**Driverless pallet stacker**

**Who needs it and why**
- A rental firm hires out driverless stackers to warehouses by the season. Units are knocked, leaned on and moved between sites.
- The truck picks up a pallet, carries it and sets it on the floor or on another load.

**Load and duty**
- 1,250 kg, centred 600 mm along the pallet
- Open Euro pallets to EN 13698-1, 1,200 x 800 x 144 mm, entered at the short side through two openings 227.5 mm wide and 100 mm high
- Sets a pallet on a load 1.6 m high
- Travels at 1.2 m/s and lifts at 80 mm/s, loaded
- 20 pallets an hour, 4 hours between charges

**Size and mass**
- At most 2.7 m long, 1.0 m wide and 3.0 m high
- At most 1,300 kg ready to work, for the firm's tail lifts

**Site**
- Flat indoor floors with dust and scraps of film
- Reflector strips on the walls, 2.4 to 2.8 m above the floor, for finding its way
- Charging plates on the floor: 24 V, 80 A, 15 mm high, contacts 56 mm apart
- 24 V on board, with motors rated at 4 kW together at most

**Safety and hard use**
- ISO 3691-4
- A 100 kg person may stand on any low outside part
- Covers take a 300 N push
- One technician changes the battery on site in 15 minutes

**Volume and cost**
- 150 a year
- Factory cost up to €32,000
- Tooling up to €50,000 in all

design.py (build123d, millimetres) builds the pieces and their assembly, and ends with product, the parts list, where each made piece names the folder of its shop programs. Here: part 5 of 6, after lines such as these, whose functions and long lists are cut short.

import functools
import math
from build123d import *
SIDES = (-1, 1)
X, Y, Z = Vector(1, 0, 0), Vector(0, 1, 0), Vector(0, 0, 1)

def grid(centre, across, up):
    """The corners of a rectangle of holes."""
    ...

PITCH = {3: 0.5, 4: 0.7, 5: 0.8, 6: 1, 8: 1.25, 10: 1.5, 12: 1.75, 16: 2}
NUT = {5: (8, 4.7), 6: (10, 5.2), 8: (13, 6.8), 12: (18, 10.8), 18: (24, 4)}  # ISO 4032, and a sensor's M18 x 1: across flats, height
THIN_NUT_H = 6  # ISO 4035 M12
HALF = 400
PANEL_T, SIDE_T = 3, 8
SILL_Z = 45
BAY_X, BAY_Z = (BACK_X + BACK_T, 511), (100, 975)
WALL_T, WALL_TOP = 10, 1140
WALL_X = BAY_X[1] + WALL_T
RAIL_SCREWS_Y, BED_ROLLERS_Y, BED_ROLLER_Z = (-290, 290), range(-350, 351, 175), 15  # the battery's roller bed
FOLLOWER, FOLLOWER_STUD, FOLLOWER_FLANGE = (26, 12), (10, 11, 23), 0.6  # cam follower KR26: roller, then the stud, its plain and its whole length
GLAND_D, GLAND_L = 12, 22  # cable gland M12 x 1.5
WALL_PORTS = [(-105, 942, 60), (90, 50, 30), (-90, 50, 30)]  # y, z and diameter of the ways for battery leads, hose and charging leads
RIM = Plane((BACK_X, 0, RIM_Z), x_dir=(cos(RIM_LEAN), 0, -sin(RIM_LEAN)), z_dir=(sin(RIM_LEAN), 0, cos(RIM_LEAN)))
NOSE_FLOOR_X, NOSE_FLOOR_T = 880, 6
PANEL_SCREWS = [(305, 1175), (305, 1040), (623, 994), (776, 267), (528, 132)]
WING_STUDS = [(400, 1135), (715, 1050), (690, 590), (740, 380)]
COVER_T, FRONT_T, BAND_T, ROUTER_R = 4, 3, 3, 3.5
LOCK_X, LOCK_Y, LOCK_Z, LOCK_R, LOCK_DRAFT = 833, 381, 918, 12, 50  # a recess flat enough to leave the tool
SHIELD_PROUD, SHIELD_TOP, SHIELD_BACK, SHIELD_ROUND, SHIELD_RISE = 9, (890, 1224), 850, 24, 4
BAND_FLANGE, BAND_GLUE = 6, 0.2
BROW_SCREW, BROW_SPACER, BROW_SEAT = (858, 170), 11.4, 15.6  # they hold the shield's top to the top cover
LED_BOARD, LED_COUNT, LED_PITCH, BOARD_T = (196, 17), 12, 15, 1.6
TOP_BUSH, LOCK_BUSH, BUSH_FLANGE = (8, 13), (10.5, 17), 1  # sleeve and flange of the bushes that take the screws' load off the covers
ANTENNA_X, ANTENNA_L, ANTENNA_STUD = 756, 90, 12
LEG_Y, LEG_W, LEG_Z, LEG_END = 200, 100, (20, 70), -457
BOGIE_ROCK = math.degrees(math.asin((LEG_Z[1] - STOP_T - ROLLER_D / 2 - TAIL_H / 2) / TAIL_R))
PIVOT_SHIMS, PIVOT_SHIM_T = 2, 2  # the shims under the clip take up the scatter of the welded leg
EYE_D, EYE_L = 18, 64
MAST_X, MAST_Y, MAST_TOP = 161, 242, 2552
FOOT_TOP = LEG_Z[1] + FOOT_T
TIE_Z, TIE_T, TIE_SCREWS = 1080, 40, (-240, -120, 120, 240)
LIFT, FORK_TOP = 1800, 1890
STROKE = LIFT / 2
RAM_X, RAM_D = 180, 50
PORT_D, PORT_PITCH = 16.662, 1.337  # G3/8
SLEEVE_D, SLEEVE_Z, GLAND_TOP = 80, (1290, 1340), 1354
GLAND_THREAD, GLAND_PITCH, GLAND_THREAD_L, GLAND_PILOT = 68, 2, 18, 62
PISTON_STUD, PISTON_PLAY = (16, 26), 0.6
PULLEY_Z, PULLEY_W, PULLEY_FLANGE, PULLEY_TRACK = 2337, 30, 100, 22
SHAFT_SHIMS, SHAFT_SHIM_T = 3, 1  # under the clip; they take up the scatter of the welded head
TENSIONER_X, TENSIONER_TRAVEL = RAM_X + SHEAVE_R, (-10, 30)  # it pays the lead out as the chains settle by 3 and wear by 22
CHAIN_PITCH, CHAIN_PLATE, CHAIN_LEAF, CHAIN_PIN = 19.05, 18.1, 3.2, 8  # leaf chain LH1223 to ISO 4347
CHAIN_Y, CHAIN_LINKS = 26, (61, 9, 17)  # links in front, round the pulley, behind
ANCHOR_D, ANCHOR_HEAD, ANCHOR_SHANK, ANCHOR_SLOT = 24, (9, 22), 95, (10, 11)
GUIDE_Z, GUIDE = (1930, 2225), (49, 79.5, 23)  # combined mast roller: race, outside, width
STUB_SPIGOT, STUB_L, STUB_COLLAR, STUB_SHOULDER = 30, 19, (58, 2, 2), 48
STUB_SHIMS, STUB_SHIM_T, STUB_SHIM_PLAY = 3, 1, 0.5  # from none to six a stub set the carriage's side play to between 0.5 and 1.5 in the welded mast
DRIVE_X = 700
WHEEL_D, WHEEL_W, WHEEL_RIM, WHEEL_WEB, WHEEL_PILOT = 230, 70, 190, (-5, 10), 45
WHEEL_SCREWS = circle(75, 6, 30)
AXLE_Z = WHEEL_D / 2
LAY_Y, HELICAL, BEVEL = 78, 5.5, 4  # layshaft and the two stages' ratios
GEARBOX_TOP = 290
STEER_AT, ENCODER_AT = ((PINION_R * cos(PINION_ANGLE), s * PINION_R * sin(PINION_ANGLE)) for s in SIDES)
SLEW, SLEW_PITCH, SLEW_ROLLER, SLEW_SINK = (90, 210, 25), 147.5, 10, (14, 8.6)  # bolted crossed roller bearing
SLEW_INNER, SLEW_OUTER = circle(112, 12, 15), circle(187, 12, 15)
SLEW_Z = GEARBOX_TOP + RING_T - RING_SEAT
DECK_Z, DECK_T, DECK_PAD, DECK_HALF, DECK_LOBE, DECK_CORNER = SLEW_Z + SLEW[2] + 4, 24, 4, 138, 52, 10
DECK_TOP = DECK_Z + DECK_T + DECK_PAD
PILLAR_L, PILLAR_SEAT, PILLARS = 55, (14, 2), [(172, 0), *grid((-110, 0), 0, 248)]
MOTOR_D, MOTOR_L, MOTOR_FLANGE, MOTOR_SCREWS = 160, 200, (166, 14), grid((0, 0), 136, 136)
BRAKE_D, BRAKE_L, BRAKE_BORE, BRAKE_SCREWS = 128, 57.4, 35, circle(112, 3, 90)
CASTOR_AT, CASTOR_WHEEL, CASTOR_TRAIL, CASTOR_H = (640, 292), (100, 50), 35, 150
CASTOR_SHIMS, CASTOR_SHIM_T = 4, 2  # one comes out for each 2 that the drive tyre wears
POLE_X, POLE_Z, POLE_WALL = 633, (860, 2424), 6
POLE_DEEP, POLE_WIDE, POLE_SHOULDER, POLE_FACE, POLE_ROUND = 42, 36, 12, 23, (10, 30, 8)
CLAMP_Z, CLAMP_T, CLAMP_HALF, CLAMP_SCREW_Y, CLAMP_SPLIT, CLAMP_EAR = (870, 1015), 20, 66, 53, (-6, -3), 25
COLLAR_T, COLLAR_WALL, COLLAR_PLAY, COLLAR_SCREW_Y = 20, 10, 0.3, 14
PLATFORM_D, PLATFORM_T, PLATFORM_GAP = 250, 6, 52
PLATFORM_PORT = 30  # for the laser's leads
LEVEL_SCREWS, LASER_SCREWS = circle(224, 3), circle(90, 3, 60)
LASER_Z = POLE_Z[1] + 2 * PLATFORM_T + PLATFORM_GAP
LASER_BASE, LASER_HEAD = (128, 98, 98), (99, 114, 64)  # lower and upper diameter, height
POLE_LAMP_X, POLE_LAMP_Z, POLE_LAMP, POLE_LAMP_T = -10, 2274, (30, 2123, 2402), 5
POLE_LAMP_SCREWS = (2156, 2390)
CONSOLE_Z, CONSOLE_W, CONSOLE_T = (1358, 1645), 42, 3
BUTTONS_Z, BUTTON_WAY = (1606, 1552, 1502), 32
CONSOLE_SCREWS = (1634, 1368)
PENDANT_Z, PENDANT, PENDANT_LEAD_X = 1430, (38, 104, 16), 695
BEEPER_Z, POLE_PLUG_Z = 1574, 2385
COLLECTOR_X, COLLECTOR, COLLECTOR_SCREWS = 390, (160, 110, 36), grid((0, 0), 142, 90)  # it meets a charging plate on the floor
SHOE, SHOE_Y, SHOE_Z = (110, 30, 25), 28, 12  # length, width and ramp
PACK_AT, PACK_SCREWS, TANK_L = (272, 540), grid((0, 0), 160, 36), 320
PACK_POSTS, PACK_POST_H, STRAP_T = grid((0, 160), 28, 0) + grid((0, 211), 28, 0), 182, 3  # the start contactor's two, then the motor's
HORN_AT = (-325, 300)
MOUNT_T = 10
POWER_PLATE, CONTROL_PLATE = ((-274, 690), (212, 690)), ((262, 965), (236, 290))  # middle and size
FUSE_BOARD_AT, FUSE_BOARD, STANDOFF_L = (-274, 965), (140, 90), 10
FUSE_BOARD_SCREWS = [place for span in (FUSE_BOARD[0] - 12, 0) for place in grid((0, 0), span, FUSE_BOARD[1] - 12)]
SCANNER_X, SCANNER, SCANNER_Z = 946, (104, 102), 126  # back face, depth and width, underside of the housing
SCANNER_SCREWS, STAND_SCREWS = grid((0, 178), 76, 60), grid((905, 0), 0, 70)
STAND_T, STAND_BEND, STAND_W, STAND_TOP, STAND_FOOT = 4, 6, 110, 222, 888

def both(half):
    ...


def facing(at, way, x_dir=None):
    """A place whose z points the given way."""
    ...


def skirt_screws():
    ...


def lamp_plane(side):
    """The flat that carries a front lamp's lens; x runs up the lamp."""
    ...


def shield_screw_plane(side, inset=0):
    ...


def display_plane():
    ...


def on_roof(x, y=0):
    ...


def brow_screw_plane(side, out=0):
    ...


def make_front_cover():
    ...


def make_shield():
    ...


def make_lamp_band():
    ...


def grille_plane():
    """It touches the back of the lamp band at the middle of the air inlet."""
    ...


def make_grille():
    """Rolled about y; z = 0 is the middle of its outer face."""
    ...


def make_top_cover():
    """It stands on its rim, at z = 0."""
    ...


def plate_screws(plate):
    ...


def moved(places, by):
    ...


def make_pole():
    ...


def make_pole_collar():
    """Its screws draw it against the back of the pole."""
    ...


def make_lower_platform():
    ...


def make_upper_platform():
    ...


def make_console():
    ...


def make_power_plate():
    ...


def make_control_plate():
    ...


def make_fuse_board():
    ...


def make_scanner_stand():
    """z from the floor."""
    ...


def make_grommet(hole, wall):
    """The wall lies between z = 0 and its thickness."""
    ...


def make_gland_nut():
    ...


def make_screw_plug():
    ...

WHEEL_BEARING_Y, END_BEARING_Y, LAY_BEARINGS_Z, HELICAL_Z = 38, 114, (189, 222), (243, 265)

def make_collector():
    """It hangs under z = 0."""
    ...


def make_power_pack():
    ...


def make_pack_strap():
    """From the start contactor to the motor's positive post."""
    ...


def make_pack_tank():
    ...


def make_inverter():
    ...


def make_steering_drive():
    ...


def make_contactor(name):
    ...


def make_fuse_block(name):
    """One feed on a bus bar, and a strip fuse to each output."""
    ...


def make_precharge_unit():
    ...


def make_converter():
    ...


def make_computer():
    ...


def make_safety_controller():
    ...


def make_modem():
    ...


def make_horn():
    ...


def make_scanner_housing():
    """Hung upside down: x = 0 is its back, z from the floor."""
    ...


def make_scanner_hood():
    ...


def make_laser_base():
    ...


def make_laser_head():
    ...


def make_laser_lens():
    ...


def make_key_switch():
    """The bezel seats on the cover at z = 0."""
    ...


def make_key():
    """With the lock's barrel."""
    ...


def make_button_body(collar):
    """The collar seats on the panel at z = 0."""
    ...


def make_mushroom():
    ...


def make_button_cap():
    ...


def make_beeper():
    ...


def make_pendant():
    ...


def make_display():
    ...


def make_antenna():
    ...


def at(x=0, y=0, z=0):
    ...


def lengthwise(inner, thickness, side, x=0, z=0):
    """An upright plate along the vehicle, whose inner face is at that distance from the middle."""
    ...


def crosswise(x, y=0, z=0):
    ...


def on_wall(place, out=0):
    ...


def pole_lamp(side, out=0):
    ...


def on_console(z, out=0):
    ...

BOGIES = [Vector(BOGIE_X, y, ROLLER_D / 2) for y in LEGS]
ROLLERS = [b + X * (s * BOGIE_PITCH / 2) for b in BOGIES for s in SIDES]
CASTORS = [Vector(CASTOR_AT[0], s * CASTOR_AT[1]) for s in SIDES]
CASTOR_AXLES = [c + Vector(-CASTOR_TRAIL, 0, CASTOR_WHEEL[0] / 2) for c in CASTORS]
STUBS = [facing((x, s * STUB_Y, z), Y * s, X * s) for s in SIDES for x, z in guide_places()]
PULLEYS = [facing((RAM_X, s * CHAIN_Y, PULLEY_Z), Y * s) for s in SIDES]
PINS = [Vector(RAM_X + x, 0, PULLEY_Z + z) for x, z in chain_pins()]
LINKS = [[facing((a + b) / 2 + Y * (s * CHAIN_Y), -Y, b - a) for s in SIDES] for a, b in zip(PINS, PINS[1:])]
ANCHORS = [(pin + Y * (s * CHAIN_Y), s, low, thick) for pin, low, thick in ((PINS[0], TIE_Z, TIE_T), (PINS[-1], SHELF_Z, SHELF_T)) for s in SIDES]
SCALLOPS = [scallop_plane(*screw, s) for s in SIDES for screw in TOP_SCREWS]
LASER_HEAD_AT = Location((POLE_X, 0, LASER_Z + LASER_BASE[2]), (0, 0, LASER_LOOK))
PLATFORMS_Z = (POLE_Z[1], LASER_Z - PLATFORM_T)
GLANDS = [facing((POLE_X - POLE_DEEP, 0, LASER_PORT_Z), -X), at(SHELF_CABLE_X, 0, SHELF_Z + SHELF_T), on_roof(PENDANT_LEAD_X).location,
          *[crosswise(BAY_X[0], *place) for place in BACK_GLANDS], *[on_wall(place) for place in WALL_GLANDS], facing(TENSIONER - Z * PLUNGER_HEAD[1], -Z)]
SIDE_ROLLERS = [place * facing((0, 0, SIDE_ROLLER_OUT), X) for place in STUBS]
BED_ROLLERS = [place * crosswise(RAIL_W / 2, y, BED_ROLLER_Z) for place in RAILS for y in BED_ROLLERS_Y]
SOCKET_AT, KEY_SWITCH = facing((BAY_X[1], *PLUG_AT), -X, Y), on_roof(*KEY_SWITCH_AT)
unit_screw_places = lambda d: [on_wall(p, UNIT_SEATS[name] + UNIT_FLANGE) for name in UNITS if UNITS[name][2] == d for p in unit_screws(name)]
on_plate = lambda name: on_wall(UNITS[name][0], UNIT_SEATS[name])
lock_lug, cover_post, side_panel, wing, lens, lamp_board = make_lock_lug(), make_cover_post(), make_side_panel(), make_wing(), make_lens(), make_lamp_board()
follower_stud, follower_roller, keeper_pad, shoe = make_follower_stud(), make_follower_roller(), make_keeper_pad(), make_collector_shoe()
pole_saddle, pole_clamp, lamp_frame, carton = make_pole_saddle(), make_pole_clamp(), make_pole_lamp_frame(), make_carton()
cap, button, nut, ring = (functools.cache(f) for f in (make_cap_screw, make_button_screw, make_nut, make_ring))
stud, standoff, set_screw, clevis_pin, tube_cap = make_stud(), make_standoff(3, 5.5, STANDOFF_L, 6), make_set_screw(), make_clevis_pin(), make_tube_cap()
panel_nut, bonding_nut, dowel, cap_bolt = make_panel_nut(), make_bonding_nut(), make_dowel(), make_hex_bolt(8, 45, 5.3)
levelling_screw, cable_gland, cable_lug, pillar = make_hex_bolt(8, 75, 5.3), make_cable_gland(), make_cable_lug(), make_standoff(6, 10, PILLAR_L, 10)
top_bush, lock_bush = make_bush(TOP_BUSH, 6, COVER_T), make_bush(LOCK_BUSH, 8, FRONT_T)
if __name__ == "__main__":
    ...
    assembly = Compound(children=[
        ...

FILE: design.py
        at(COLLECTOR_X, 0, LEG_Z[1]) * make_collector(),  # Charging collector-1
        *[at(COLLECTOR_X, y) * shoe for y in both(SHOE_Y)],  # Charging shoe
        *[facing((COLLECTOR_X + x, y, LEG_Z[1] - 6), -Z) * cap(6, 12) for x, y in COLLECTOR_SCREWS],  # Collector screw
        on_wall(PACK_AT) * make_power_pack(),  # Power pack-1
        on_wall(PACK_AT) * make_pack_tank(),  # Oil tank-1
        on_wall(PACK_AT) * make_pack_strap(),  # Pump motor strap-1
        *[on_wall(p, PACK_POST_H + STRAP_T) * nut(8) for p in moved(PACK_POSTS[1::2], PACK_AT)],  # Strap nut
        *[on_wall(p, 12) * cap(8, 20) for p in moved(PACK_SCREWS, PACK_AT)],  # Pump screw
        crosswise(BAY_X[1], *WALL_PORTS[0][:2]) * make_grommet(WALL_PORTS[0][2], WALL_T),  # Battery lead grommet-1
        crosswise(BAY_X[1], *WALL_PORTS[1][:2]) * make_grommet(WALL_PORTS[1][2], WALL_T),  # Hose grommet-1
        crosswise(BAY_X[1], *WALL_PORTS[2][:2]) * make_grommet(WALL_PORTS[2][2], WALL_T),  # Charging lead grommet-1
        *[place * cable_gland for place in GLANDS],  # Cable gland
        on_roof(PENDANT_LEAD_X).offset(-COVER_T - 3).location * make_gland_nut(),  # Gland nut-1
        on_wall(HORN_AT) * make_horn(),  # Horn-1
        on_wall(HORN_AT, 3) * cap(8, 12),  # Horn screw-1
        crosswise(WALL_X) * make_power_plate(),  # Power plate-1
        crosswise(WALL_X) * make_control_plate(),  # Control plate-1
        *[on_wall(p, MOUNT_T) * cap(8, 20) for plate in (POWER_PLATE, CONTROL_PLATE) for p in plate_screws(plate)],  # Plate screw
        on_plate("inverter") * make_inverter(),  # Traction inverter-1
        on_plate("steering drive") * make_steering_drive(),  # Steering drive-1
        on_plate("contactor") * make_contactor("contactor"),  # Main contactor-1
        on_plate("charge contactor") * make_contactor("charge contactor"),  # Charge contactor-1
        on_plate("fuse block") * make_fuse_block("fuse block"),  # Fuse block-1
        on_plate("main fuse") * make_fuse_block("main fuse"),  # Main fuse-1
        on_plate("precharge") * make_precharge_unit(),  # Precharge unit-1
        on_plate("converter") * make_converter(),  # Converter-1
        on_plate("computer") * make_computer(),  # Navigation computer-1
        on_plate("safety controller") * make_safety_controller(),  # Safety controller-1
        on_plate("modem") * make_modem(),  # Modem-1
        *[place * cap(6, 12) for place in unit_screw_places(6)],  # Inverter screw
        *[place * cap(5, 12) for place in unit_screw_places(5)],  # Unit screw
        *[place * cap(4, 12) for place in unit_screw_places(4)],  # Module screw
        *[on_wall(p, MOUNT_T) * standoff for p in moved(FUSE_BOARD_SCREWS, FUSE_BOARD_AT)],  # Standoff
        on_wall(FUSE_BOARD_AT, MOUNT_T + STANDOFF_L) * make_fuse_board(),  # Distribution board-1
        *[on_wall(p, MOUNT_T + STANDOFF_L + BOARD_T) * cap(3, 6) for p in moved(FUSE_BOARD_SCREWS, FUSE_BOARD_AT)],  # Board screw
        at() * make_scanner_stand(),  # Scanner stand-1
        *[at(x, y, SILL_Z + NOSE_FLOOR_T + STAND_T) * cap(6, 10) for x, y in STAND_SCREWS],  # Stand screw
        at(SCANNER_X) * make_scanner_housing(),  # Safety scanner-1
        at(SCANNER_X) * make_scanner_hood(),  # Scanner hood-1
        *[facing((SCANNER_X - STAND_T, y, z), -X) * cap(5, 12) for y, z in SCANNER_SCREWS],  # Scanner screw
        at(POLE_X, 0, POLE_Z[0]) * make_pole(),  # Pole-1
        *[at(POLE_X, 0, z) * pole_clamp for z in CLAMP_Z],  # Pole clamp
        *[crosswise(POLE_X + CLAMP_SPLIT[1] + CLAMP_EAR, s * CLAMP_SCREW_Y, z + CLAMP_T / 2) * cap(8, 45) for z in CLAMP_Z for s in SIDES],  # Clamp screw
        at(POLE_X, 0, POLE_Z[1] - COLLAR_T) * make_pole_collar(),  # Pole collar-1
        *[facing((POLE_X - POLE_DEEP - COLLAR_WALL, s * COLLAR_SCREW_Y, POLE_Z[1] - COLLAR_T / 2), -X) * button(4, 16) for s in SIDES],  # Collar screw
        at(POLE_X, 0, PLATFORMS_Z[0]) * make_lower_platform(),  # Lower platform-1
        at(POLE_X, 0, PLATFORMS_Z[0]) * make_grommet(PLATFORM_PORT, PLATFORM_T),  # Laser lead grommet-1
        at(POLE_X, 0, PLATFORMS_Z[1]) * make_upper_platform(),  # Upper platform-1
        *[facing((POLE_X + x, y, PLATFORMS_Z[0]), -Z) * levelling_screw for x, y in LEVEL_SCREWS],  # Levelling screw
        *[at(POLE_X + x, y, z) * nut(8) for z in (PLATFORMS_Z[0] + PLATFORM_T, PLATFORMS_Z[1] - NUT[8][1], LASER_Z) for x, y in LEVEL_SCREWS],  # Levelling nut
        at(POLE_X, 0, LASER_Z) * make_laser_base(),  # Laser base-1
        LASER_HEAD_AT * make_laser_head(),  # Laser head-1
        LASER_HEAD_AT * facing((LASER_HEAD[0] / 2 - 8, 0, LASER_HEAD[2] / 2 + 4), X) * make_laser_lens(),  # Laser lens-1
        *[facing((POLE_X + x, y, PLATFORMS_Z[1]), -Z) * cap(6, 16) for x, y in LASER_SCREWS],  # Laser screw
        *[pole_lamp(s) * lamp_frame for s in SIDES],  # Lamp frame
        *[pole_lamp(s, POLE_LAMP_T) * at(z - POLE_LAMP_Z) * button(4, 12) for s in SIDES for z in POLE_LAMP_SCREWS],  # Lamp screw
        *[place * lamp_board for place in (*map(pole_lamp, SIDES), *(lamp_plane(s).offset(-BAND_T - BOARD_T).location for s in SIDES))],  # Lamp board
        *[place * lens for place in (*(pole_lamp(s, POLE_LAMP_T) for s in SIDES), *(lamp_plane(s).offset(BAND_GLUE / 2).location for s in SIDES))],  # Lamp lens
        crosswise(POLE_X + POLE_DEEP) * make_console(),  # Console-1
        *[on_console(z) * button(4, 10) for z in CONSOLE_SCREWS],  # Console screw
        on_console(BUTTONS_Z[0]) * make_button_body(41),  # Emergency stop-1
        on_console(BUTTONS_Z[0]) * make_mushroom(),  # Emergency stop head-1
        on_console(BUTTONS_Z[1]) * make_button_body(41),  # Pause button-1
        on_console(BUTTONS_Z[1]) * make_mushroom(),  # Pause button head-1
        on_console(BUTTONS_Z[2]) * make_button_body(30),  # Reset button-1
        on_console(BUTTONS_Z[2]) * make_button_cap(),  # Reset button cap-1
        *[on_console(z, -CONSOLE_T - 6) * panel_nut for z in BUTTONS_Z],  # Button nut
        on_console(PENDANT_Z) * make_pendant(),  # Hand pendant-1
        facing((POLE_X - POLE_DEEP, 0, BEEPER_Z), -X) * make_beeper(),  # Beeper-1
        crosswise(POLE_X + POLE_DEEP, 0, POLE_PLUG_Z) * make_screw_plug(),  # Pole plug-1
        *[lengthwise(HALF - PANEL_T, PANEL_T, s) * side_panel for s in SIDES],  # Side panel
        *[lengthwise(HALF, PANEL_T, s) * wing for s in SIDES],  # Wing
        *[facing((x, s * (HALF + PANEL_T), z), Y * -s) * stud for s in SIDES for x, z in WING_STUDS],  # Wing stud
        *[facing((x, s * (HALF - PANEL_T), z), Y * -s) * nut(5) for s in SIDES for x, z in WING_STUDS],  # Wing nut
        *[facing((x, s * HALF, z), Y * s) * button(6, 12) for s in SIDES for x, z in PANEL_SCREWS],  # Panel screw
        RIM.location * make_top_cover(),  # Top cover-1
        *[place.location * top_bush for place in SCALLOPS],  # Top bush

        *[place.offset(BUSH_FLANGE).location * button(6, 16) for place in SCALLOPS],  # Top screw
        display_plane().location * make_display(),  # Display-1
        display_plane().offset(-COVER_T - 6.2).location * panel_nut,  # Display nut-1
        on_roof(ANTENNA_X).location * make_antenna(),  # Antenna-1
        on_roof(ANTENNA_X).offset(-COVER_T - THIN_NUT_H).location * nut(12, THIN_NUT_H),  # Antenna nut-1
        KEY_SWITCH.location * make_key_switch(),  # Key switch-1
        KEY_SWITCH.location * make_key(),  # Switch key-1
        KEY_SWITCH.offset(-COVER_T - 6).location * panel_nut,  # Key switch nut-1
        at() * make_front_cover(),  # Front cover-1
        *[facing((LOCK_X, s * LOCK_Y, LOCK_Z), Y * s) * lock_bush for s in SIDES],  # Lock bush
        *[facing((LOCK_X, s * (LOCK_Y + BUSH_FLANGE), LOCK_Z), Y * s) * cap(8, 20) for s in SIDES],  # Cover lock screw
        at() * make_shield(),  # Shield-1
        at() * make_lamp_band(),  # Lamp band-1
        grille_plane().location * make_grille(),  # Inlet grille-1
        *[shield_screw_plane(s).location * ring(7, 4.2, SHIELD_PROUD - COVER_T) for s in SIDES],  # Shield spacer
        *[shield_screw_plane(s, -SHIELD_PROUD).location * button(4, 20) for s in SIDES],  # Shield screw
        *[shield_screw_plane(s, FRONT_T + 0.1).location * bonding_nut for s in SIDES],  # Shield nut
        *[brow_screw_plane(s).location * ring(7, 4.2, BROW_SPACER) for s in SIDES],  # Brow spacer
        *[brow_screw_plane(s, BROW_SEAT).location * button(4, 25) for s in SIDES],  # Brow screw
        *[brow_screw_plane(s, -COVER_T - 0.1).location * bonding_nut for s in SIDES],  # Brow nut
    ])

    def made(folder, material, finish, **more):
        return {"folder": folder, "material": material, "finish": finish, **more}

    def bought(name, finish, grams, material="steel", **more):
        return {"bought": name, "material": material, "finish": finish, "grams": grams, **more}

    def circlip_entry(size, grams):
        return bought(f"circlip {size}", "blackened spring steel", grams, "spring steel", flexible=True)

    def grommet_entry(hole, wall, grams):
        return bought(f"rubber grommet for a {hole} mm hole, {wall} mm panel", "black rubber", grams, "rubber", flexible=True)

    def tapped(d, mouths, along, depth, pitch=None, male=False):
        return [{"male": male, "d": d, "pitch": pitch or PITCH[d], "from": list(m), "to": list(Vector(m) + along * depth)} for m in mouths]

    S355, C45, ALLOY, ALU, POM = "structural steel S355", "steel C45", "alloy steel 42CrMo4", "aluminium 5052-H32", "acetal (POM)"
    BLACK, GREY, WHITE, ZINC = "#141414 paint", "#4b4b50 paint", "#f2f2f0", "zinc steel"
    GEARBOX = "vertical drive gearbox, helical and spiral bevel reducer 22:1, splined hollow input on its own bearings, 1000 kg wheel load, oil filled"
    MOTOR = "AC traction motor 24 V, 1.5 kW, 5.5 N m at 2590 rpm, 78 A, splined shaft"
    BRAKE, GEARMOTOR = "spring-applied motor brake 16 N m, 24 V, bore 20, with steel friction flange and tapped encoder seat", "brushless steering motor 24 V, 200 W, 3000 rpm, with planetary gearbox 40:1"
    ENCODER, SLEWING = "two-channel multi-turn safety encoder 58 mm, keyed shaft, CANopen Safety, PL d, 24 V", "bolted crossed roller bearing 90 x 210 x 25, static 76.8 kN"
    CASTOR, WHEEL = "sprung stabiliser castor 100 x 50 polyurethane, 600 N at its working height, 40 N/mm, 10 mm each way, 450 kg on its stop", "drive wheel 230 x 70, polyurethane 93 Shore A on cast iron"
    PACK = "hydraulic power pack 24 V, 2.2 kW, 7 l/min, 4 l tank, with start contactor, check, 140 bar relief and proportional lowering valves"
    CHAIN, BONDED_SEAL = "leaf chain LH1223, 87 links, 48.9 kN", "steel sealing washer with bonded NBR lip, G3/8, 400 bar"
    ACCUMULATOR, SCANNING = "lead-acid traction battery 24 V, 300 Ah, in steel tray", "safety laser scanner 24 V, 270 degrees, PL d"
    LASER, GUIDE_BEARING, PULLEY_BEARING = "navigation laser scanner 24 V, 8 Hz, Ethernet, with its own motor", "combined mast roller 79.5 x 23 with side roller and keyed bolt-on stub, static 57 kN radial, 23 kN axial", "ball bearing 6306-2RS 30 x 72 x 19"
    STOP, PAUSE, RESET = "emergency stop button 22 mm, twist release, 2 NC", "mushroom push button 22 mm, 1 NC", "illuminated push button 22 mm, 24 V, 1 NO"
    CAM_FOLLOWER, CONNECTOR = "cam follower KR26, 26 x 12, stud M10 x 1, static 6 kN", "battery connector DIN 43589, 24 V, 320 A, socket and plug with handle"
    CHARGING, KEY_LOCK = "charging collector, 2 sprung shoes with 12 mm of travel, 24 V, 100 A, for a floor plate 15 high", "key switch 22 mm, 2 positions, key comes out when off, 1 NO, 24 V, 10 A"
    button_thread = tapped(22, [(0, 0, 0)], -Z, 14, 1.5, True)
    panel_nut_entry = bought("panel nut M22 x 1.5", "grey plastic", 4, "PA6", threads=tapped(22, [(0, 0, 0)], Z, 6, 1.5))
    bonding_nut_entry = bought("bonding nut M4 on an 18 mm flange", ZINC, 3, threads=tapped(4, [(0, 0, 0)], -Z, 5))
    dowel_entry = bought("half-length grooved pin 12 x 40, steel, ISO 8741", "bright steel", 35)
    eye = bought("photo-electric sensor M18 x 1, 24 V", "nickel brass", 60, "brass", threads=tapped(EYE_D, [(0, 0, 0)], Z, EYE_L - 8, 1, True))
    eye_nut = bought("sensor lock nut M18 x 1", "nickel brass", 8, "brass", threads=tapped(EYE_D, [(0, 0, 0)], Z, NUT[EYE_D][1], 1))
    welded = ["Bay floor", "Side plate", "Back wall", "Back rib", "Cable lug", "Bulkhead", "Drive pad", "Bulkhead rib", "Skirt", "Nose floor", "Bumper", "Bumper tab", "Castor mount", "Lock lug", "Cover post", "Pole saddle",
              "Leg", "Leg cheek", "Leg block", "Bogie stop", "Toe", "Toe spar", "Toe nose", "Tongue", "Mast foot", "Foot gusset", "Bottom tie", "Middle tie", "Barrel seat", "Top tie", "Cap lug", "Cylinder socket",
              "Pedestal", "Cylinder base", "Barrel", "Barrel clamp", "Mast cap", "Battery rail", "Battery keeper", "Scanner stand", "Gear guard", "Pole clamp", "Side panel", "Console"]
    folder = lambda name: name.lower().replace(" ", "_")
    pieces = {name: made(folder(name), S355, BLACK) for name in welded}
    pieces |= {name: made(folder(name), S355, GREY) for name in ("Heel plate", "Heel bar", "Heel rib", "Fork", "Fork nose", "Fork doubler", "Fork conduit", "Carriage cheek", "Anchor shelf", "Backrest",
                                                                 "Head block", "Head plate", "Chain guard", "Sheave shroud")}
    pieces |= {name: made(folder(name), material, finish) for name, material, finish in (
        ("Leg tip", POM, "#b01e1e plastic"), ("Rocker", S355, ZINC), ("Roller axle", ALLOY, "bright steel"), ("Bogie pin", ALLOY, "nickel steel"), ("Stub shim", S355, ZINC), ("Stub cap", S355, ZINC),
        ("Tensioner plunger", "brass C360", "brass"), ("Tensioner spring", "stainless steel 304", "stainless steel"),
        ("Drive bracket", "cast iron", "dark grey paint"), ("Ring gear", ALLOY, "bright steel"), ("Steering pinion", "case-hardening steel 16MnCr5", "bright steel"), ("Encoder pinion", C45, "bright steel"),
        ("Pulley shaft", ALLOY, ZINC), ("Middle spacer", "free-cutting steel 11SMnPb30", ZINC), ("Outer spacer", "free-cutting steel 11SMnPb30", ZINC), ("Cable sheave", POM, "black plastic"),
        ("Pulley", ALLOY, "blackened steel"), ("Castor shim", S355, ZINC), ("Limit flag", S355, ZINC), ("Inlet grille", ALU, BLACK), ("Power plate", ALU, "aluminium"), ("Control plate", ALU, "aluminium"),
        ("Distribution board", "FR4", "green"), ("Lamp board", "FR4", "white"), ("Pole", "aluminium 6063-T6", "#d8d9dc anodised aluminium"), ("Pole collar", ALU, BLACK), ("Lower platform", ALU, BLACK),
        ("Upper platform", ALU, BLACK), ("Lamp frame", "acrylic", "#8c8c8c plastic"), ("Lamp lens", "acrylic", "#ffb450 plastic"), ("Wing", ALU, WHITE + " paint"),
        ("Top cover", "ABS", "#0c0c0c plastic"), ("Front cover", "ABS", WHITE + " plastic"), ("Shield", "ABS", WHITE + " plastic"), ("Lamp band", "PC", "#55565b plastic"))}
    pieces |= {
        "Gland sleeve": made("gland_sleeve", S355, BLACK, threads=tapped(GLAND_THREAD, [(0, 0, SLEEVE_Z[1] - SLEEVE_Z[0])], -Z, GLAND_THREAD_L, GLAND_PITCH)),
        "Gland": made("gland", "cast iron", "blackened steel", threads=tapped(GLAND_THREAD, [(0, 0, -4)], -Z, GLAND_THREAD_L - 4, GLAND_PITCH, True)),
        "Ram": made("ram", "hardened shaft steel", "chrome", threads=tapped(PISTON_STUD[0], [(0, 0, 0)], Z, PISTON_STUD[1] + 4)),
        "Piston": made("piston", "cast iron", "cast iron", threads=tapped(PISTON_STUD[0], [(0, 0, 4)], Z, PISTON_STUD[1] - 4, male=True)),
        "Chain anchor": made("chain_anchor", ALLOY, ZINC, threads=tapped(12, [(0, 0, -ANCHOR_HEAD[1] - 4)], -Z, ANCHOR_SHANK - 4, male=True)),
        "Mast upright": bought(f"rolled mast profile I 108 x 65, track 80, cut to {MAST_TOP - FOOT_TOP}", BLACK, 50900, "mast steel 18MnNb6"),
        "Battery roller stud": bought(CAM_FOLLOWER, "bright steel", 30, "bearing steel", threads=tapped(FOLLOWER_STUD[0], [(0, 0, -FOLLOWER_STUD[1])], -Z, FOLLOWER_STUD[2] - FOLLOWER_STUD[1], 1, True)),
        "Battery roller": bought(CAM_FOLLOWER, "bright steel", 32, "bearing steel"), "Keeper pad": bought("self-adhesive rubber pad 25 x 200 x 2.5", "black rubber", 15, "rubber"),
        "Fork sensor": bought("photo-electric sensor 31 x 20 x 11 with background suppression, 24 V", "black plastic", 15, "PBT"),
        "Junction box": bought("junction box for 3 sensors, 24 V, with cord grips", "black plastic", 60, "PA6"),
        "Charging collector": bought(CHARGING, "black plastic", 900, "PA6"), "Charging shoe": bought(CHARGING, "copper", 500, "copper"),
        "Key switch": bought(KEY_LOCK, "black plastic", 45, "PA6", threads=button_thread), "Switch key": bought(KEY_LOCK, "nickel brass", 20, "brass"),
        "Guide tape": bought("piston guide tape 9.7 x 2.5, bronze-filled PTFE, cut for a 55 bore", "#6b4a2a plastic", 12, "PTFE"),
        "Pole plug": bought("screw plug M12 x 1.5", "black plastic", 1.5, "PA6", threads=tapped(GLAND_D, [(0, 0, 0)], -Z, 6, 1.5, True)),
        "Bumper cap": bought("soft push-on cap for 30 mm tube", "black rubber", 13, "TPE"),
        "Tip sensor": eye, "Pallet sensor": eye, "Tip sensor nut": eye_nut, "Pallet sensor nut": eye_nut,
        "Steering limit sensor": bought("inductive proximity switch M12 x 1, 24 V", "nickel brass", 30, "brass", threads=tapped(12, [(0, 0, 0)], Z, 62, 1, True)),
        "Bogie clip": circlip_entry("DIN 471 - 20 x 1.2", 1.3),
        "Pulley shaft clip": circlip_entry("DIN 471 - 30 x 1.5", 3.2),
        "Encoder pinion clip": circlip_entry("DIN 471 - 10 x 1", 0.3), "Tensioner clip": circlip_entry("DIN 471 - 12 x 1", 0.5),
        "Pulley clip": circlip_entry("DIN 472 - 72 x 2.5", 20),
        "Load roller": bought("load roller 85 x 70, polyurethane on steel, bored 47", "#c9a47a polyurethane", 1100, "polyurethane on steel"),
        "Roller bearing inner": {"bought": "BEARING 6204"}, "Roller bearing outer": {"bought": "BEARING 6204"},
        "Roller shim": bought("shim ring DIN 988 20 x 28 x 1", "bright steel", 2.4), "Bogie shim": bought("shim ring DIN 988 20 x 28 x 2", "bright steel", 4.7),
        "Pivot bush": bought("flanged composite bush 20 x 23 x 11.5, flange 30", "tin-plated steel", 12, "mild steel strip with sintered bronze and PTFE lining"),
        "Bogie spring pin": bought("slotted spring pin ISO 8752 4 x 16, heavy duty, 11.24 kN", "oiled spring steel", 0.9, "spring steel"), "Pad dowel": dowel_entry, "Steering stop pin": dowel_entry,
        "Pulley shaft shim": bought("shim ring DIN 988 30 x 42 x 1", "bright steel", 5.3),
        "Castor plate": bought(CASTOR, ZINC, 1400), "Castor fork": bought(CASTOR, ZINC, 1500), "Castor wheel": bought(CASTOR, "#c9a47a polyurethane", 1300, "polyurethane on cast iron"),
        "Gearbox housing": bought(GEARBOX, "dark grey paint", 19000, "cast iron", threads=tapped(8, [(x, y, GEARBOX_TOP) for x, y in SLEW_OUTER], -Z, 17)),
        "Gearbox crown wheel shaft": bought(GEARBOX, "ground steel", 3400, threads=tapped(10, [(x, WHEEL_WEB[1], AXLE_Z + z) for x, z in WHEEL_SCREWS], Y, 16)),
        "Gearbox layshaft": bought(GEARBOX, "ground steel", 2600), "Gearbox input pinion": bought(GEARBOX, "ground steel", 530),
        "Gearbox input bearing": bought(GEARBOX, "bright steel", 155), "Gearbox input clip": bought(GEARBOX, "blackened spring steel", 12), "Gearbox input seal": bought(GEARBOX, "black rubber", 28, "rubber NBR"),
        "Gearbox wheel bearing": bought(GEARBOX, "bright steel", 420), "Gearbox end bearing": bought(GEARBOX, "bright steel", 230), "Gearbox layshaft bearing": bought(GEARBOX, "bright steel", 150),
        "Wheel core": bought(WHEEL, "dark grey paint", 5200, "cast iron"), "Tyre": bought(WHEEL, "#c9a47a polyurethane", 1150, "polyurethane"),
        "Steering bearing outer": bought(SLEWING, "ground steel", 3041, "bearing steel"),
        "Steering bearing inner": bought(SLEWING, "ground steel", 1859, "bearing steel", threads=tapped(8, [(x, y, SLEW[2]) for x, y in SLEW_INNER], -Z, SLEW[2])),
        "Traction motor housing": bought(MOTOR, "aluminium", 4200, "aluminium", threads=tapped(6, [(x, y, MOTOR_L) for x, y in BRAKE_SCREWS], -Z, 15)),
        "Traction stator": bought(MOTOR, "copper", 8800, "electrical steel and copper"), "Traction rotor": bought(MOTOR, "bright steel", 5400), "Traction motor bearing": bought(MOTOR, "bright steel", 130),
        "Brake coil": bought(BRAKE, ZINC, 2344, threads=tapped(4, [(x, y, BRAKE_L) for x, y in grid((0, 0), 76, 0)], -Z, 10)), "Brake disc": bought(BRAKE, "black linings", 255),
        "Brake friction plate": bought(BRAKE, "ground steel", 835),
        "Traction encoder": bought("two-channel hollow-shaft safety encoder, 1024 periods, PL d, 24 V", "black plastic", 180, "aluminium"),
        "Steering gearmotor": bought(GEARMOTOR, "black paint", 4300), "Steering gearmotor shaft": bought(GEARMOTOR, "ground steel", 260),
        "Steering encoder": bought(ENCODER, "aluminium", 350, "aluminium"), "Steering encoder shaft": bought(ENCODER, "stainless steel", 55),
        "Height encoder": bought("two-channel draw-wire safety encoder 2.4 m, CANopen Safety, PL d, 24 V", "#5b9bd5 paint", 650, "aluminium"),
        "Burst valve": bought("hose burst valve G3/8, 16 l/min, with hose tail", ZINC, 90, threads=tapped(PORT_D, [(0, 0, 0)], -Z, 12, PORT_PITCH, True)),
        "Port seal ring": bought(BONDED_SEAL, ZINC, 2.2), "Port seal lip": bought(BONDED_SEAL, "black rubber", 0.2, "rubber NBR"),
        "Rod seal": bought("U-cup seal 50 x 60 x 7, polyurethane, 400 bar", "blue rubber", 5.8, "TPU"),
        "Piston seal": bought("U-cup seal 45 x 55 x 7, polyurethane, 400 bar", "blue rubber", 5.3, "TPU"),
        "Wiper": bought("rod wiper seal 50 x 58 x 4, 7 over its lip", "black rubber", 3, "rubber NBR"), "Gland O-ring": {"bought": "ORING 58x2.5", "material": "rubber NBR"},
        "Pulley bearing inner": bought(PULLEY_BEARING, "bright steel", 110, "bearing steel"), "Pulley bearing outer": bought(PULLEY_BEARING, "bright steel", 240, "bearing steel"),
        "Mast roller inner": bought(GUIDE_BEARING, "bright steel", 410, threads=tapped(12, [(0, 0, -STUB_L)], Z, STUB_L + STUB_COLLAR[1])),
        "Mast roller": bought(GUIDE_BEARING, "bright steel", 530, "bearing steel"), "Side roller": bought(GUIDE_BEARING, "bright steel", 56, "bearing steel"),
        "Inner link": bought(CHAIN, "#38332e oiled steel", 34), "Outer link": bought(CHAIN, "#38332e oiled steel", 36),
        "Anchor pin": bought("grooved clevis pin 8 x 28, hardened", ZINC, 15), "Anchor clip": circlip_entry("DIN 471 - 8 x 0.8", 0.2),
        "Pallet": bought("Euro pallet 1200 x 800 x 144", "#e6e4d8 paint", 24000, "pine", prop=True), "Carton": bought("carton 472 x 780 x 231", "#d67800 paint", 9000, "card", prop=True),
        "Battery tray": bought(ACCUMULATOR, "#1c1c1c paint", 52000), "Battery cells": bought(ACCUMULATOR, "#242424 plastic", 228000, "lead and acid in polypropylene"),
        "Battery socket": bought(CONNECTOR, "#8c1414 plastic", 520, "PA6"), "Battery plug": bought(CONNECTOR, "#8c1414 plastic", 480, "PA6"),
        "Power pack": bought(PACK, "black paint", 12300, threads=tapped(8, [(x, y, PACK_POST_H) for x, y in PACK_POSTS[1::2]], Z, 14, male=True)),
        "Oil tank": bought(PACK, "white plastic", 3400, "HDPE, filled with ISO 32 oil"), "Pump motor strap": bought(PACK, "copper", 28, "copper"),
        "Horn": bought("horn 24 V, 1.5 A", "brass", 250),
        "Traction inverter": bought("AC traction inverter 24 V, 250 A, CANopen, keyed logic supply, safe torque off, with brake and valve outputs", "black plastic", 1700, "aluminium"),
        "Steering drive": bought("brushless servo drive 24 V, 40 A, CANopen, keyed logic supply, safe torque off", "black plastic", 700, "aluminium"),
        "Main contactor": bought("contactor 24 V, 250 A, with mirror contact", "#d8cfae plastic", 650, "PA6"), "Fuse block": bought("fuse block 24 V with strip fuses 160 A, 125 A and 30 A", "black plastic", 320, "PA6"),
        "Main fuse": bought("fuse block 24 V with strip fuses 250 A, 10 A and 100 A", "black plastic", 320, "PA6"), "Charge contactor": bought("contactor 24 V, 100 A", "#d8cfae plastic", 400, "PA6"),
        "Precharge unit": bought("precharge unit 24 V: relay, blocking diode and 22 ohm resistor rated 50 W", "aluminium", 130, "aluminium"),
        "Converter": bought("isolated DC/DC converter 24 V to 24 V, 240 W", "aluminium", 600, "aluminium"),
        "Navigation computer": bought("vehicle navigation computer 24 V, 20 W", "#3c4a5a paint", 1400, "aluminium"),
        "Safety controller": bought("two-channel safety controller 24 V, PL e, with speed and position monitor", "#e8c400 plastic", 500, "PC"), "Modem": bought("wireless modem 24 V, 4 W", "grey plastic", 250, "PC"),
        "Standoff": bought("board pillar M3 x 10, male and female", "brass", 2.2, "brass", threads=tapped(3, [(0, 0, 0)], -Z, 6, male=True) + tapped(3, [(0, 0, STANDOFF_L)], -Z, 6)),
        "Guard pillar": bought("male-female hexagon standoff M6 x 55 + 10, 10 across flats", ZINC, 37, threads=tapped(6, [(0, 0, 0)], -Z, 10, male=True) + tapped(6, [(0, 0, PILLAR_L)], -Z, 12)),
        "Safety scanner": bought(SCANNING, "#d9a800 paint", 1000, "aluminium", threads=tapped(5, [(0, y, z) for y, z in SCANNER_SCREWS], X, 10)), "Scanner hood": bought(SCANNING, "#0a0a0a plastic", 200, "PC"),
        "Laser base": bought(LASER, "#2e2e30 paint", 1700, "aluminium", threads=tapped(6, [(x, y, 0) for x, y in LASER_SCREWS], Z, 14)),
        "Laser head": bought(LASER, "#2e2e30 paint", 650, "aluminium"), "Laser lens": bought(LASER, "#1c3a8c plastic", 30, "glass"),
        "Emergency stop": bought(STOP, "#c8a000 plastic", 40, "PA6", threads=button_thread), "Emergency stop head": bought(STOP, "#b00f14 plastic", 14, "PA6"),
        "Pause button": bought(PAUSE, "#c8a000 plastic", 35, "PA6", threads=button_thread), "Pause button head": bought(PAUSE, "black plastic", 14, "PA6"),
        "Reset button": bought(RESET, "black plastic", 30, "PA6", threads=button_thread), "Reset button cap": bought(RESET, "#1f3f9a plastic", 3, "PC"),
        "Button nut": panel_nut_entry, "Display nut": panel_nut_entry, "Key switch nut": panel_nut_entry,
        "Hand pendant": bought("hand control pendant with 40 N magnet back and coiled lead, 24 V", "#2a2a2a plastic", 160, "ABS"),
        "Beeper": bought("panel beeper M22 x 1.5, 24 V", "#e0c030 plastic", 35, "PC", threads=tapped(22, [(0, 0, 0)], -Z, 10, 1.5, True)),
        "Display": bought("status display 3 inch for a 22 mm hole, 24 V", "#2b3140 plastic", 90, "PC", threads=tapped(22, [(0, 0, 0)], -Z, 18, 1.5, True)),
        "Antenna": bought("whip antenna 2.4 GHz with M12 stud", "black plastic", 45, "TPE", threads=tapped(ANTENNA_STUD, [(0, 0, 0)], -Z, 14, male=True)),
        "Shield nut": bonding_nut_entry, "Brow nut": bonding_nut_entry,
        "Gland nut": bought("cable gland lock nut M12 x 1.5", "nickel brass", 2, "brass", threads=tapped(GLAND_D, [(0, 0, 0)], Z, 3, 1.5)),
        "Hose grommet": grommet_entry(WALL_PORTS[1][2], WALL_T, 5), "Charging lead grommet": grommet_entry(WALL_PORTS[2][2], WALL_T, 5),
        "Laser lead grommet": grommet_entry(PLATFORM_PORT, PLATFORM_T, 4),
        "Battery lead grommet": grommet_entry(WALL_PORTS[0][2], WALL_T, 11), "Cable gland": {"bought": "GLAND M12", "finish": "grey plastic"},
        "Top bush": bought("flanged spacer bush M6 x 4", ZINC, 1.3), "Lock bush": bought("flanged spacer bush M8 x 3", ZINC, 2),
        "Shield spacer": bought("nylon spacer sleeve M4 x 5", "white plastic", 0.2, "PA6"), "Brow spacer": bought("nylon spacer sleeve M4 x 11.4", "black plastic", 0.3, "PA6"),
        "Wing stud": {"bought": "STUD M5x12", "finish": WHITE + " paint"}}
    # Screws, studs and plain nuts in steel, iron and aluminium go in with medium thread locker
    pieces |= {name: {"bought": size} for name, size in {
        "Guard screw": "ISO7380 M6x12", "Rail screw": "ISO4762 M8x20", "Flag screw": "ISO4762 M6x20", "Fork sensor screw": "ISO4762 M3x16", "Junction screw": "ISO4762 M4x35", "Collector screw": "ISO4762 M6x12",
        "Tip screw": "ISO7380 M6x20", "Castor screw": "ISO4762 M10x30", "Bracket screw": "ISO4762 M12x40", "Wheel screw": "ISO4762 M10x30", "Ring screw": "ISO4762 M8x50",
        "Deck screw": "ISO4762 M8x35", "Motor screw": "ISO4762 M8x25", "Brake screw": "ISO4762 M6x70", "Traction encoder screw": "ISO4762 M4x10", "Gearmotor screw": "ISO4762 M6x20",
        "Steering encoder screw": "ISO4762 M4x12", "Pinion set screw": "ISO4026 M6x10", "Axle set screw": "ISO4026 M6x10",
        "Limit sensor nut": "ISO4035 M12x1", "Wire peg nut": "ISO4032 M6", "Strap nut": "ISO4032 M8", "Cap screw": "ISO4017 M8x45", "Foot screw": "ISO4762 M16x40", "Tie screw": "ISO4762 M12x30",
        "Height encoder screw": "ISO4762 M6x16", "Barrel clamp screw": "ISO4762 M6x35", "Head screw": "ISO10642 M12x40", "Anchor nut": "ISO4032 M12", "Anchor lock nut": "ISO4035 M12",
        "Backrest screw": "ISO7380 M8x16", "Wire peg": "ISO4762 M6x75", "Plug screw": "ISO4762 M6x50", "Pump screw": "ISO4762 M8x20", "Horn screw": "ISO4762 M8x12", "Plate screw": "ISO4762 M8x20",
        "Inverter screw": "ISO4762 M6x12", "Unit screw": "ISO4762 M5x12", "Module screw": "ISO4762 M4x12", "Board screw": "ISO4762 M3x6", "Stand screw": "ISO4762 M6x10", "Scanner screw": "ISO4762 M5x12",
        "Clamp screw": "ISO4762 M8x45", "Levelling screw": "ISO4017 M8x75", "Levelling nut": "ISO4032 M8", "Laser screw": "ISO4762 M6x16", "Lamp screw": "ISO7380 M4x12", "Wing nut": "ISO4032 M5",
        "Top screw": "ISO7380 M6x16", "Antenna nut": "ISO4035 M12", "Stub screw": "ISO4762 M12x30", "Shroud screw": "ISO7380 M5x16"}.items()}
    pieces |= {name: {"bought": size, "finish": "blackened steel"} for name, size in {
        "Keeper screw": "ISO7380 M8x16", "Skirt screw": "ISO7380 M6x8", "Collar screw": "ISO7380 M4x16", "Console screw": "ISO7380 M4x10", "Brow screw": "ISO7380 M4x25", "Panel screw": "ISO7380 M6x12", "Cover lock screw": "ISO4762 M8x20", "Shield screw": "ISO7380 M4x20"}.items()}

    def of(name, *numbers):
        return [f"{name}-{k}" for k in numbers or (1,)]

    def first(name, count):
        return of(name, *range(1, count + 1))

    def one(*names):
        return [f"{name}-1" for name in names]

    def hinge(name, on, place, axis, **more):
        return {"name": name, "type": "hinge", "on": on, "moves": name, "at": list(place), "axis": list(axis), **more}

    def links(*numbers):
        """The links of both chains, counted from the fixed anchors."""
        return [f"{'Outer' if n % 2 else 'Inner'} link-{n - n % 2 + k}" for n in numbers for k in (1, 2)]

    def slide(name, body, place, travel, **more):
        return {"name": name, "type": "slide", "on": "chassis", "moves": body, "at": list(place), "axis": list(Z), "range": list(travel), **more}

    HANDS = ((1, "right"), (2, "left"))
    bodies = {
        "chassis": one("Bulkhead"),
        "steering": [*one("Gearbox housing", "Gearbox wheel bearing", "Gearbox end bearing", "Ring gear", "Limit flag", "Steering bearing outer"), *first("Gearbox layshaft bearing", 2), *first("Ring screw", 12),
                     *first("Flag screw", 2), *first("Gearbox input bearing", 2), *one("Gearbox input clip", "Gearbox input seal")],
        "drive wheel": [*one("Gearbox crown wheel shaft", "Wheel core", "Tyre"), *first("Wheel screw", 6)],
        "layshaft": one("Gearbox layshaft"),
        "rotor": one("Traction rotor", "Gearbox input pinion", "Brake disc"),
        "steering pinion": one("Steering gearmotor shaft", "Steering pinion", "Pinion set screw"),
        "encoder pinion": [*one("Steering encoder shaft", "Encoder pinion", "Encoder pinion clip"), "Pinion set screw-2"],
        # The pallet and its cartons only rest on the forks, and ride with the carriage here
        "carriage": [*one("Heel plate", "Heel bar", "Anchor shelf", "Backrest", "Pallet sensor", "Pallet sensor nut", "Junction box", "Wire peg", "Wire peg nut", "Pallet"), "Cable gland-2",
                     *[copy for name in ("Fork", "Fork conduit", "Fork sensor", "Carriage cheek", "Junction screw") for copy in first(name, 2)],
                     *[copy for name in ("Heel rib", "Fork nose", "Fork doubler", "Fork sensor screw", "Mast roller inner", "Stub cap", "Stub screw", "Backrest screw", "Carton") for copy in first(name, 4)],
                     *first("Stub shim", 4 * STUB_SHIMS),
                     *[copy for name in ("Chain anchor", "Anchor pin", "Anchor clip", "Anchor nut", "Anchor lock nut") for copy in of(name, 3, 4)]],
        "ram": [*one("Ram", "Piston", "Piston seal", "Head block", "Head screw", "Chain guard", "Sheave shroud", "Shroud screw", "Pulley shaft", "Pulley shaft clip", "Middle spacer"), *first("Pulley shaft shim", SHAFT_SHIMS),
                *[copy for name in ("Guide tape", "Head plate", "Outer spacer", "Pulley bearing inner") for copy in first(name, 2)]],
        "cable sheave": one("Cable sheave"),
        "tensioner": [*one("Tensioner plunger", "Tensioner clip"), "Cable gland-8"],
        "laser head": one("Laser head", "Laser lens")}
    joints = [
        hinge("steering", "chassis", (DRIVE_X, 0, SLEW_Z), Z, range=[-90, 90]),  # the controller's range; two limit switches and two stop pins lie beyond it
        hinge("drive wheel", "steering", (DRIVE_X, 0, AXLE_Z), Y),
        hinge("layshaft", "steering", (DRIVE_X, LAY_Y, LAY_BEARINGS_Z[0]), Z),
        hinge("rotor", "steering", (DRIVE_X, 0, DECK_TOP), Z),
        hinge("steering pinion", "chassis", (DRIVE_X + STEER_AT[0], STEER_AT[1], DECK_Z), Z),
        hinge("encoder pinion", "chassis", (DRIVE_X + ENCODER_AT[0], ENCODER_AT[1], DECK_Z), Z),
        slide("lift", "carriage", (MAST_X, 0, GUIDE_Z[0]), (-LIFT, 0)),
        slide("ram", "ram", (RAM_X, 0, GLAND_TOP), (-STROKE, 0)),
        slide("tensioner", "tensioner", (TENSIONER_X, 0, TIE_Z), TENSIONER_TRAVEL, holds_by="load"),  # the carriage's lead holds it against its spring
        hinge("cable sheave", "ram", (RAM_X, 0, PULLEY_Z), Y),
        hinge("laser head", "chassis", LASER_HEAD_AT.position, Z)]
    for k, hand in HANDS:
        bodies |= {f"{hand} castor": of("Castor fork", k), f"{hand} castor wheel": of("Castor wheel", k),
                   f"{hand} bogie": [*[f"{name}-{2 * k - n}" for name in ("Rocker", "Pivot bush", "Roller axle") for n in range(2)],
                                     *[f"{name}-{4 * k - n}" for name in ("Roller bearing inner", "Roller shim", "Axle set screw") for n in range(4)]],
                   f"{hand} pulley": [f"{name}-{k}" for name in ("Pulley", "Pulley bearing outer", "Pulley clip")]}
        joints += [hinge(f"{hand} castor", "chassis", CASTORS[k - 1] + Z * CASTOR_H, Z), hinge(f"{hand} castor wheel", f"{hand} castor", CASTOR_AXLES[k - 1], Y),
                   hinge(f"{hand} bogie", "chassis", BOGIES[k - 1], Y, range=list(both(round(BOGIE_ROCK, 2)))), hinge(f"{hand} pulley", "ram", PULLEYS[k - 1].position, Y)]
    for k in range(1, 5):
        bodies |= {f"load roller {k}": [*of("Load roller", k), *of("Roller bearing outer", 2 * k - 1, 2 * k)], f"mast roller {k}": of("Mast roller", k), f"side roller {k}": of("Side roller", k)}
        joints += [hinge(f"load roller {k}", f"{HANDS[k > 2][1]} bogie", ROLLERS[k - 1], Y), hinge(f"mast roller {k}", "carriage", STUBS[k - 1].position, Y),
                   hinge(f"side roller {k}", "carriage", SIDE_ROLLERS[k - 1].position, X)]
    for k, place in enumerate(BED_ROLLERS, 1):
        bodies[f"battery roller {k}"] = of("Battery roller", k)
        joints.append(hinge(f"battery roller {k}", "chassis", place.position, X))
    # Both chains bend together, so each pair of links is one body
    WRAP_FIRST, WRAP_LAST = CHAIN_LINKS[0], CHAIN_LINKS[0] + CHAIN_LINKS[1]
    BENDING = range(WRAP_FIRST - int(STROKE / CHAIN_PITCH), WRAP_LAST + 1)  # the pins that pass over the pulleys
    for n in BENDING:
        bodies[f"chain {n}"] = links(n) if n < WRAP_LAST else links(*range(n, len(LINKS)))
        joints.append(hinge(f"chain {n}", f"chain {n - 1}" if n > BENDING[0] else "chassis", PINS[n] - Y * CHAIN_Y, -Y, range=[-30, 30], limp=True))

    def joined(how, *groups):
        """Each group is a copy and all that is joined to it."""
        return [[other, copy, how] for copy, *others in groups for other in others]

    joins = joined(
        "weld",
        one("Bulkhead", "Bay floor", "Drive pad") + first("Bulkhead rib", 2) + first("Pole saddle", 2) + first("Castor mount", 2) + first("Leg", 2) + first("Side plate", 2),
        one("Bay floor", "Back wall") + first("Leg", 2), one("Drive pad") + first("Bulkhead rib", 2),
        one("Skirt", "Nose floor") + of("Bumper tab", 7, 8, 9, 10), one("Bumper") + first("Bumper tab", 10),
        one("Mast foot", "Cylinder socket", "Bottom tie") + first("Mast upright", 2) + first("Foot gusset", 2),
        *[one(tie) + first("Mast upright", 2) for tie in ("Middle tie", "Top tie")], one("Middle tie") + first("Barrel seat", 2),
        one("Cylinder base", "Pedestal", "Barrel"), one("Barrel", "Gland sleeve"),
        *[one(name) + first("Head plate", 2) for name in ("Head block", "Chain guard")],
        one("Heel plate", "Heel bar", "Anchor shelf") + first("Fork", 2) + first("Fork doubler", 4) + first("Carriage cheek", 2) + first("Heel rib", 4),
        one("Heel bar", "Anchor shelf") + first("Carriage cheek", 2) + first("Heel rib", 4),
        one("Back rib", "Back wall") + first("Side plate", 2), of("Mast upright", 2) + of("Cable lug", 11, 12, 13, 14), one("Lower platform", "Pole collar"))
    for k, _ in HANDS:
        pair = (2 * k - 1, 2 * k)
        joins += joined(
            "weld",
            of("Side plate", k) + one("Bay floor", "Back wall", "Skirt") + of("Castor mount", k) + of("Lock lug", k) + of("Cover post", *pair) + of("Bumper tab", 3 * k - 2, 3 * k - 1, 3 * k),
            *[of(name, k) + of("Leg cheek", *pair) for name in ("Leg", "Toe")], *[of(name, k) + of("Toe nose", *pair) for name in ("Toe", "Tongue")], of("Toe", k) + of("Tongue", k),
            *[of("Toe spar", n) + of("Leg cheek", n) + of("Leg block", k) + of("Toe", k) for n in pair],
            of("Bogie stop", pair[0]) + of("Leg block", k) + of("Leg cheek", *pair), of("Bogie stop", pair[1]) + of("Leg", k) + of("Leg cheek", *pair),
            of("Leg cheek", k + 1) + of("Cable lug", 5 * k - 4), of("Leg", k) + of("Cable lug", *range(5 * k - 3, 5 * k + 1)),
            of("Mast upright", k) + of("Foot gusset", k) + of("Cap lug", k),
            of("Fork", k) + of("Fork nose", *pair) + of("Fork doubler", *pair) + of("Fork conduit", k))
        joins += joined("press", of("Leg cheek", pair[0]) + of("Bogie spring pin", k), *[of("Rocker", n) + of("Pivot bush", n) for n in pair], of("Pulley", k) + of("Pulley bearing outer", k))
        joins += joined("press", one("Bumper") + of("Bumper cap", k), one("Drive pad") + of("Pad dowel", k), one("Drive bracket") + of("Steering stop pin", k), of("Wing", k) + of("Wing stud", *range(4 * k - 3, 4 * k + 1)))
        joins += joined("glue", one("Pole") + of("Lamp board", k), of("Lamp frame", k) + of("Lamp lens", k), one("Lamp band") + of("Lamp board", k + 2) + of("Lamp lens", k + 2),
                        of("Battery keeper", k) + of("Keeper pad", k))
        joins += joined("clamp", of("Pole clamp", k) + one("Pole"))
        joins += joined("rests", of("Fork", k) + one("Pallet"), one("Pallet") + of("Carton", k), of("Carton", k, k + 2))
    for k in range(1, 5):
        joins += joined("press", of("Load roller", k) + of("Roller bearing outer", 2 * k - 1, 2 * k))
    joins += joined("snap", one("Pulley shaft", "Pulley shaft clip"), *[[f"{a}-{k}", f"{b}-{k}"] for a, b, count in (("Bogie pin", "Bogie clip", 2), ("Pulley", "Pulley clip", 2), ("Anchor pin", "Anchor clip", 4))
                                                                        for k in range(1, count + 1)])
    joins += joined("snap", one("Steering encoder shaft", "Encoder pinion clip"), one("Tensioner plunger", "Tensioner clip"))
    joins += joined("press", one("Power pack", "Oil tank"))  # the pack comes with its tank pushed over an O-ring and banded
    joins += joined("clamp", one("Barrel", "Barrel clamp"))
    joins += joined("glue", one("Lamp band", "Shield", "Inlet grille"), one("Front cover") + first("Shield nut", 2), one("Top cover") + first("Brow nut", 2)) + joined("magnet", one("Console", "Hand pendant"))

    def put(copies, way=None, travel=0, *more):
        """A step of the order: the way out from the piece's place, in one straight move or several."""
        copies = [copies] if isinstance(copies, str) else copies
        if more:
            return {"put": copies, "path": [list(way * travel), *map(list, more)]}
        return {"put": copies, "from": list(way), "travel": travel} if way else {"put": copies}

    def aside(name, steps, *way):
        return [{"group": name, "steps": steps}, put(f"@{name}", *way)]

    def sideways(name, count=1, travel=100):
        """The right half of the copies comes from the right, the left half from the left."""
        return [put(of(name, *range(k * count + 1, (k + 1) * count + 1)), Y * s, travel) for k, s in enumerate(SIDES)]

    def at_anchors(name, *moves):
        return [{"put": of(name, k + 1), "path": [list(move) for move in (*moves, Y * (80 * s), X * math.copysign(400, RAM_X - p.X))]} for k, (p, s, *_) in enumerate(ANCHORS)]

    def bogie(k):
        steps = []
        for n in (2 * k - 1, 2 * k):
            steps += aside(f"roller {n}", [put(f"Roller axle-{n}"), put(f"Load roller-{n}", Y, 120),
                                           *[put([f"Roller bearing inner-{m}", f"Roller bearing outer-{m}"], Y * s, 60) for m, s in zip((2 * n - 1, 2 * n), SIDES)],
                                           *[put(f"Roller shim-{m}", Y * s, 40) for m, s in zip((2 * n - 1, 2 * n), SIDES)]], Y, 120)
        return [*aside(f"bogie {k}", [put(f"Rocker-{2 * k - 1}"), put(f"Pivot bush-{2 * k - 1}", -Y, 30), *steps, *aside(f"rocker {2 * k}", [put(f"Rocker-{2 * k}"), put(f"Pivot bush-{2 * k}", Y, 30)], Y, 40),
                                       put(of("Axle set screw", *range(4 * k - 3, 4 * k + 1)), Z, 40)], -Z, 150),
                put(f"Bogie pin-{k}", -Y, 150, Z * 150), put(f"Bogie spring pin-{k}", -Y, 30, Z * 150),
                *[put(f"Bogie shim-{PIVOT_SHIMS * (k - 1) + n + 1}", Y, 20, Z * 150) for n in range(PIVOT_SHIMS)], put(f"Bogie clip-{k}", Y, 20, Z * 150)]

    def mast_roller(k, outward):
        return aside(f"mast roller {k}", [put([f"Mast roller inner-{k}", f"Mast roller-{k}", f"Side roller-{k}"]), *[put(f"Stub shim-{4 * n + k}", -outward, 30) for n in range(STUB_SHIMS)]], outward, 100)

    def roller_rail(k):
        rollers = range((k - 1) * len(BED_ROLLERS_Y) + 1, k * len(BED_ROLLERS_Y) + 1)
        return aside(f"rail {k}", [put(f"Battery rail-{k}"), *[put([f"Battery roller stud-{n}", f"Battery roller-{n}"], X * -SIDES[k - 1], 40) for n in rollers]], Z, 25, Y * 900)

    frame = [put("Bulkhead-1"), put(first("Leg", 2), -X, 100), put("Bay floor-1", Z, 1200), put("Back wall-1", Z, 1200), put("Back rib-1", Z, 200),
             put("Drive pad-1", X, 100), put(first("Bulkhead rib", 2), X, 100), put(first("Pole saddle", 2), X, 150), put(first("Castor mount", 2), X, 300), *sideways("Side plate"), put("Skirt-1", X, 400), put("Nose floor-1", Z, 1300),
             put(first("Lock lug", 2), Z, 400), put(first("Cover post", 4), Z, 200), put("Bumper-1", X, 1000), put(first("Bumper tab", 10), Z, 1300),
             *[put(of("Leg cheek", k), Z, 150) for k in range(1, 5)], put(first("Toe spar", 4), Z, 150), put(first("Leg block", 2), Z, 150), put(first("Bogie stop", 4), Z, 150),
             put(first("Toe", 2), Z, 150), put(first("Tongue", 2), -X, 300), put(first("Toe nose", 4), Z, 100), put(first("Cable lug", 10), -Z, 100)]
    running_gear = [put(first("Bumper cap", 2), -X, 60), *[put(f"Skirt screw-{k}", normal, 40) for k, (_, normal) in enumerate(skirt_screws(), 1)], put(first("Pad dowel", 2), X, 100),
                    *roller_rail(1), *roller_rail(2), put(first("Rail screw", 4), -Z, 100), *bogie(1), *bogie(2),
                    *[put(of("Castor shim", n, n + CASTOR_SHIMS), -Z, 200) for n in range(CASTOR_SHIMS, 0, -1)],
                    *[put([f"Castor {part}-{k}" for part in ("plate", "fork", "wheel")], -Z, 200) for k, _ in HANDS], put(first("Castor screw", 8), -Z, 200),
                    put(first("Leg tip", 2), Z, 100), put(first("Tip screw", 4), -Z, 40), put(first("Tip sensor", 2), -X, 120), put(first("Tip sensor nut", 2), X, 25, Z * 100)]
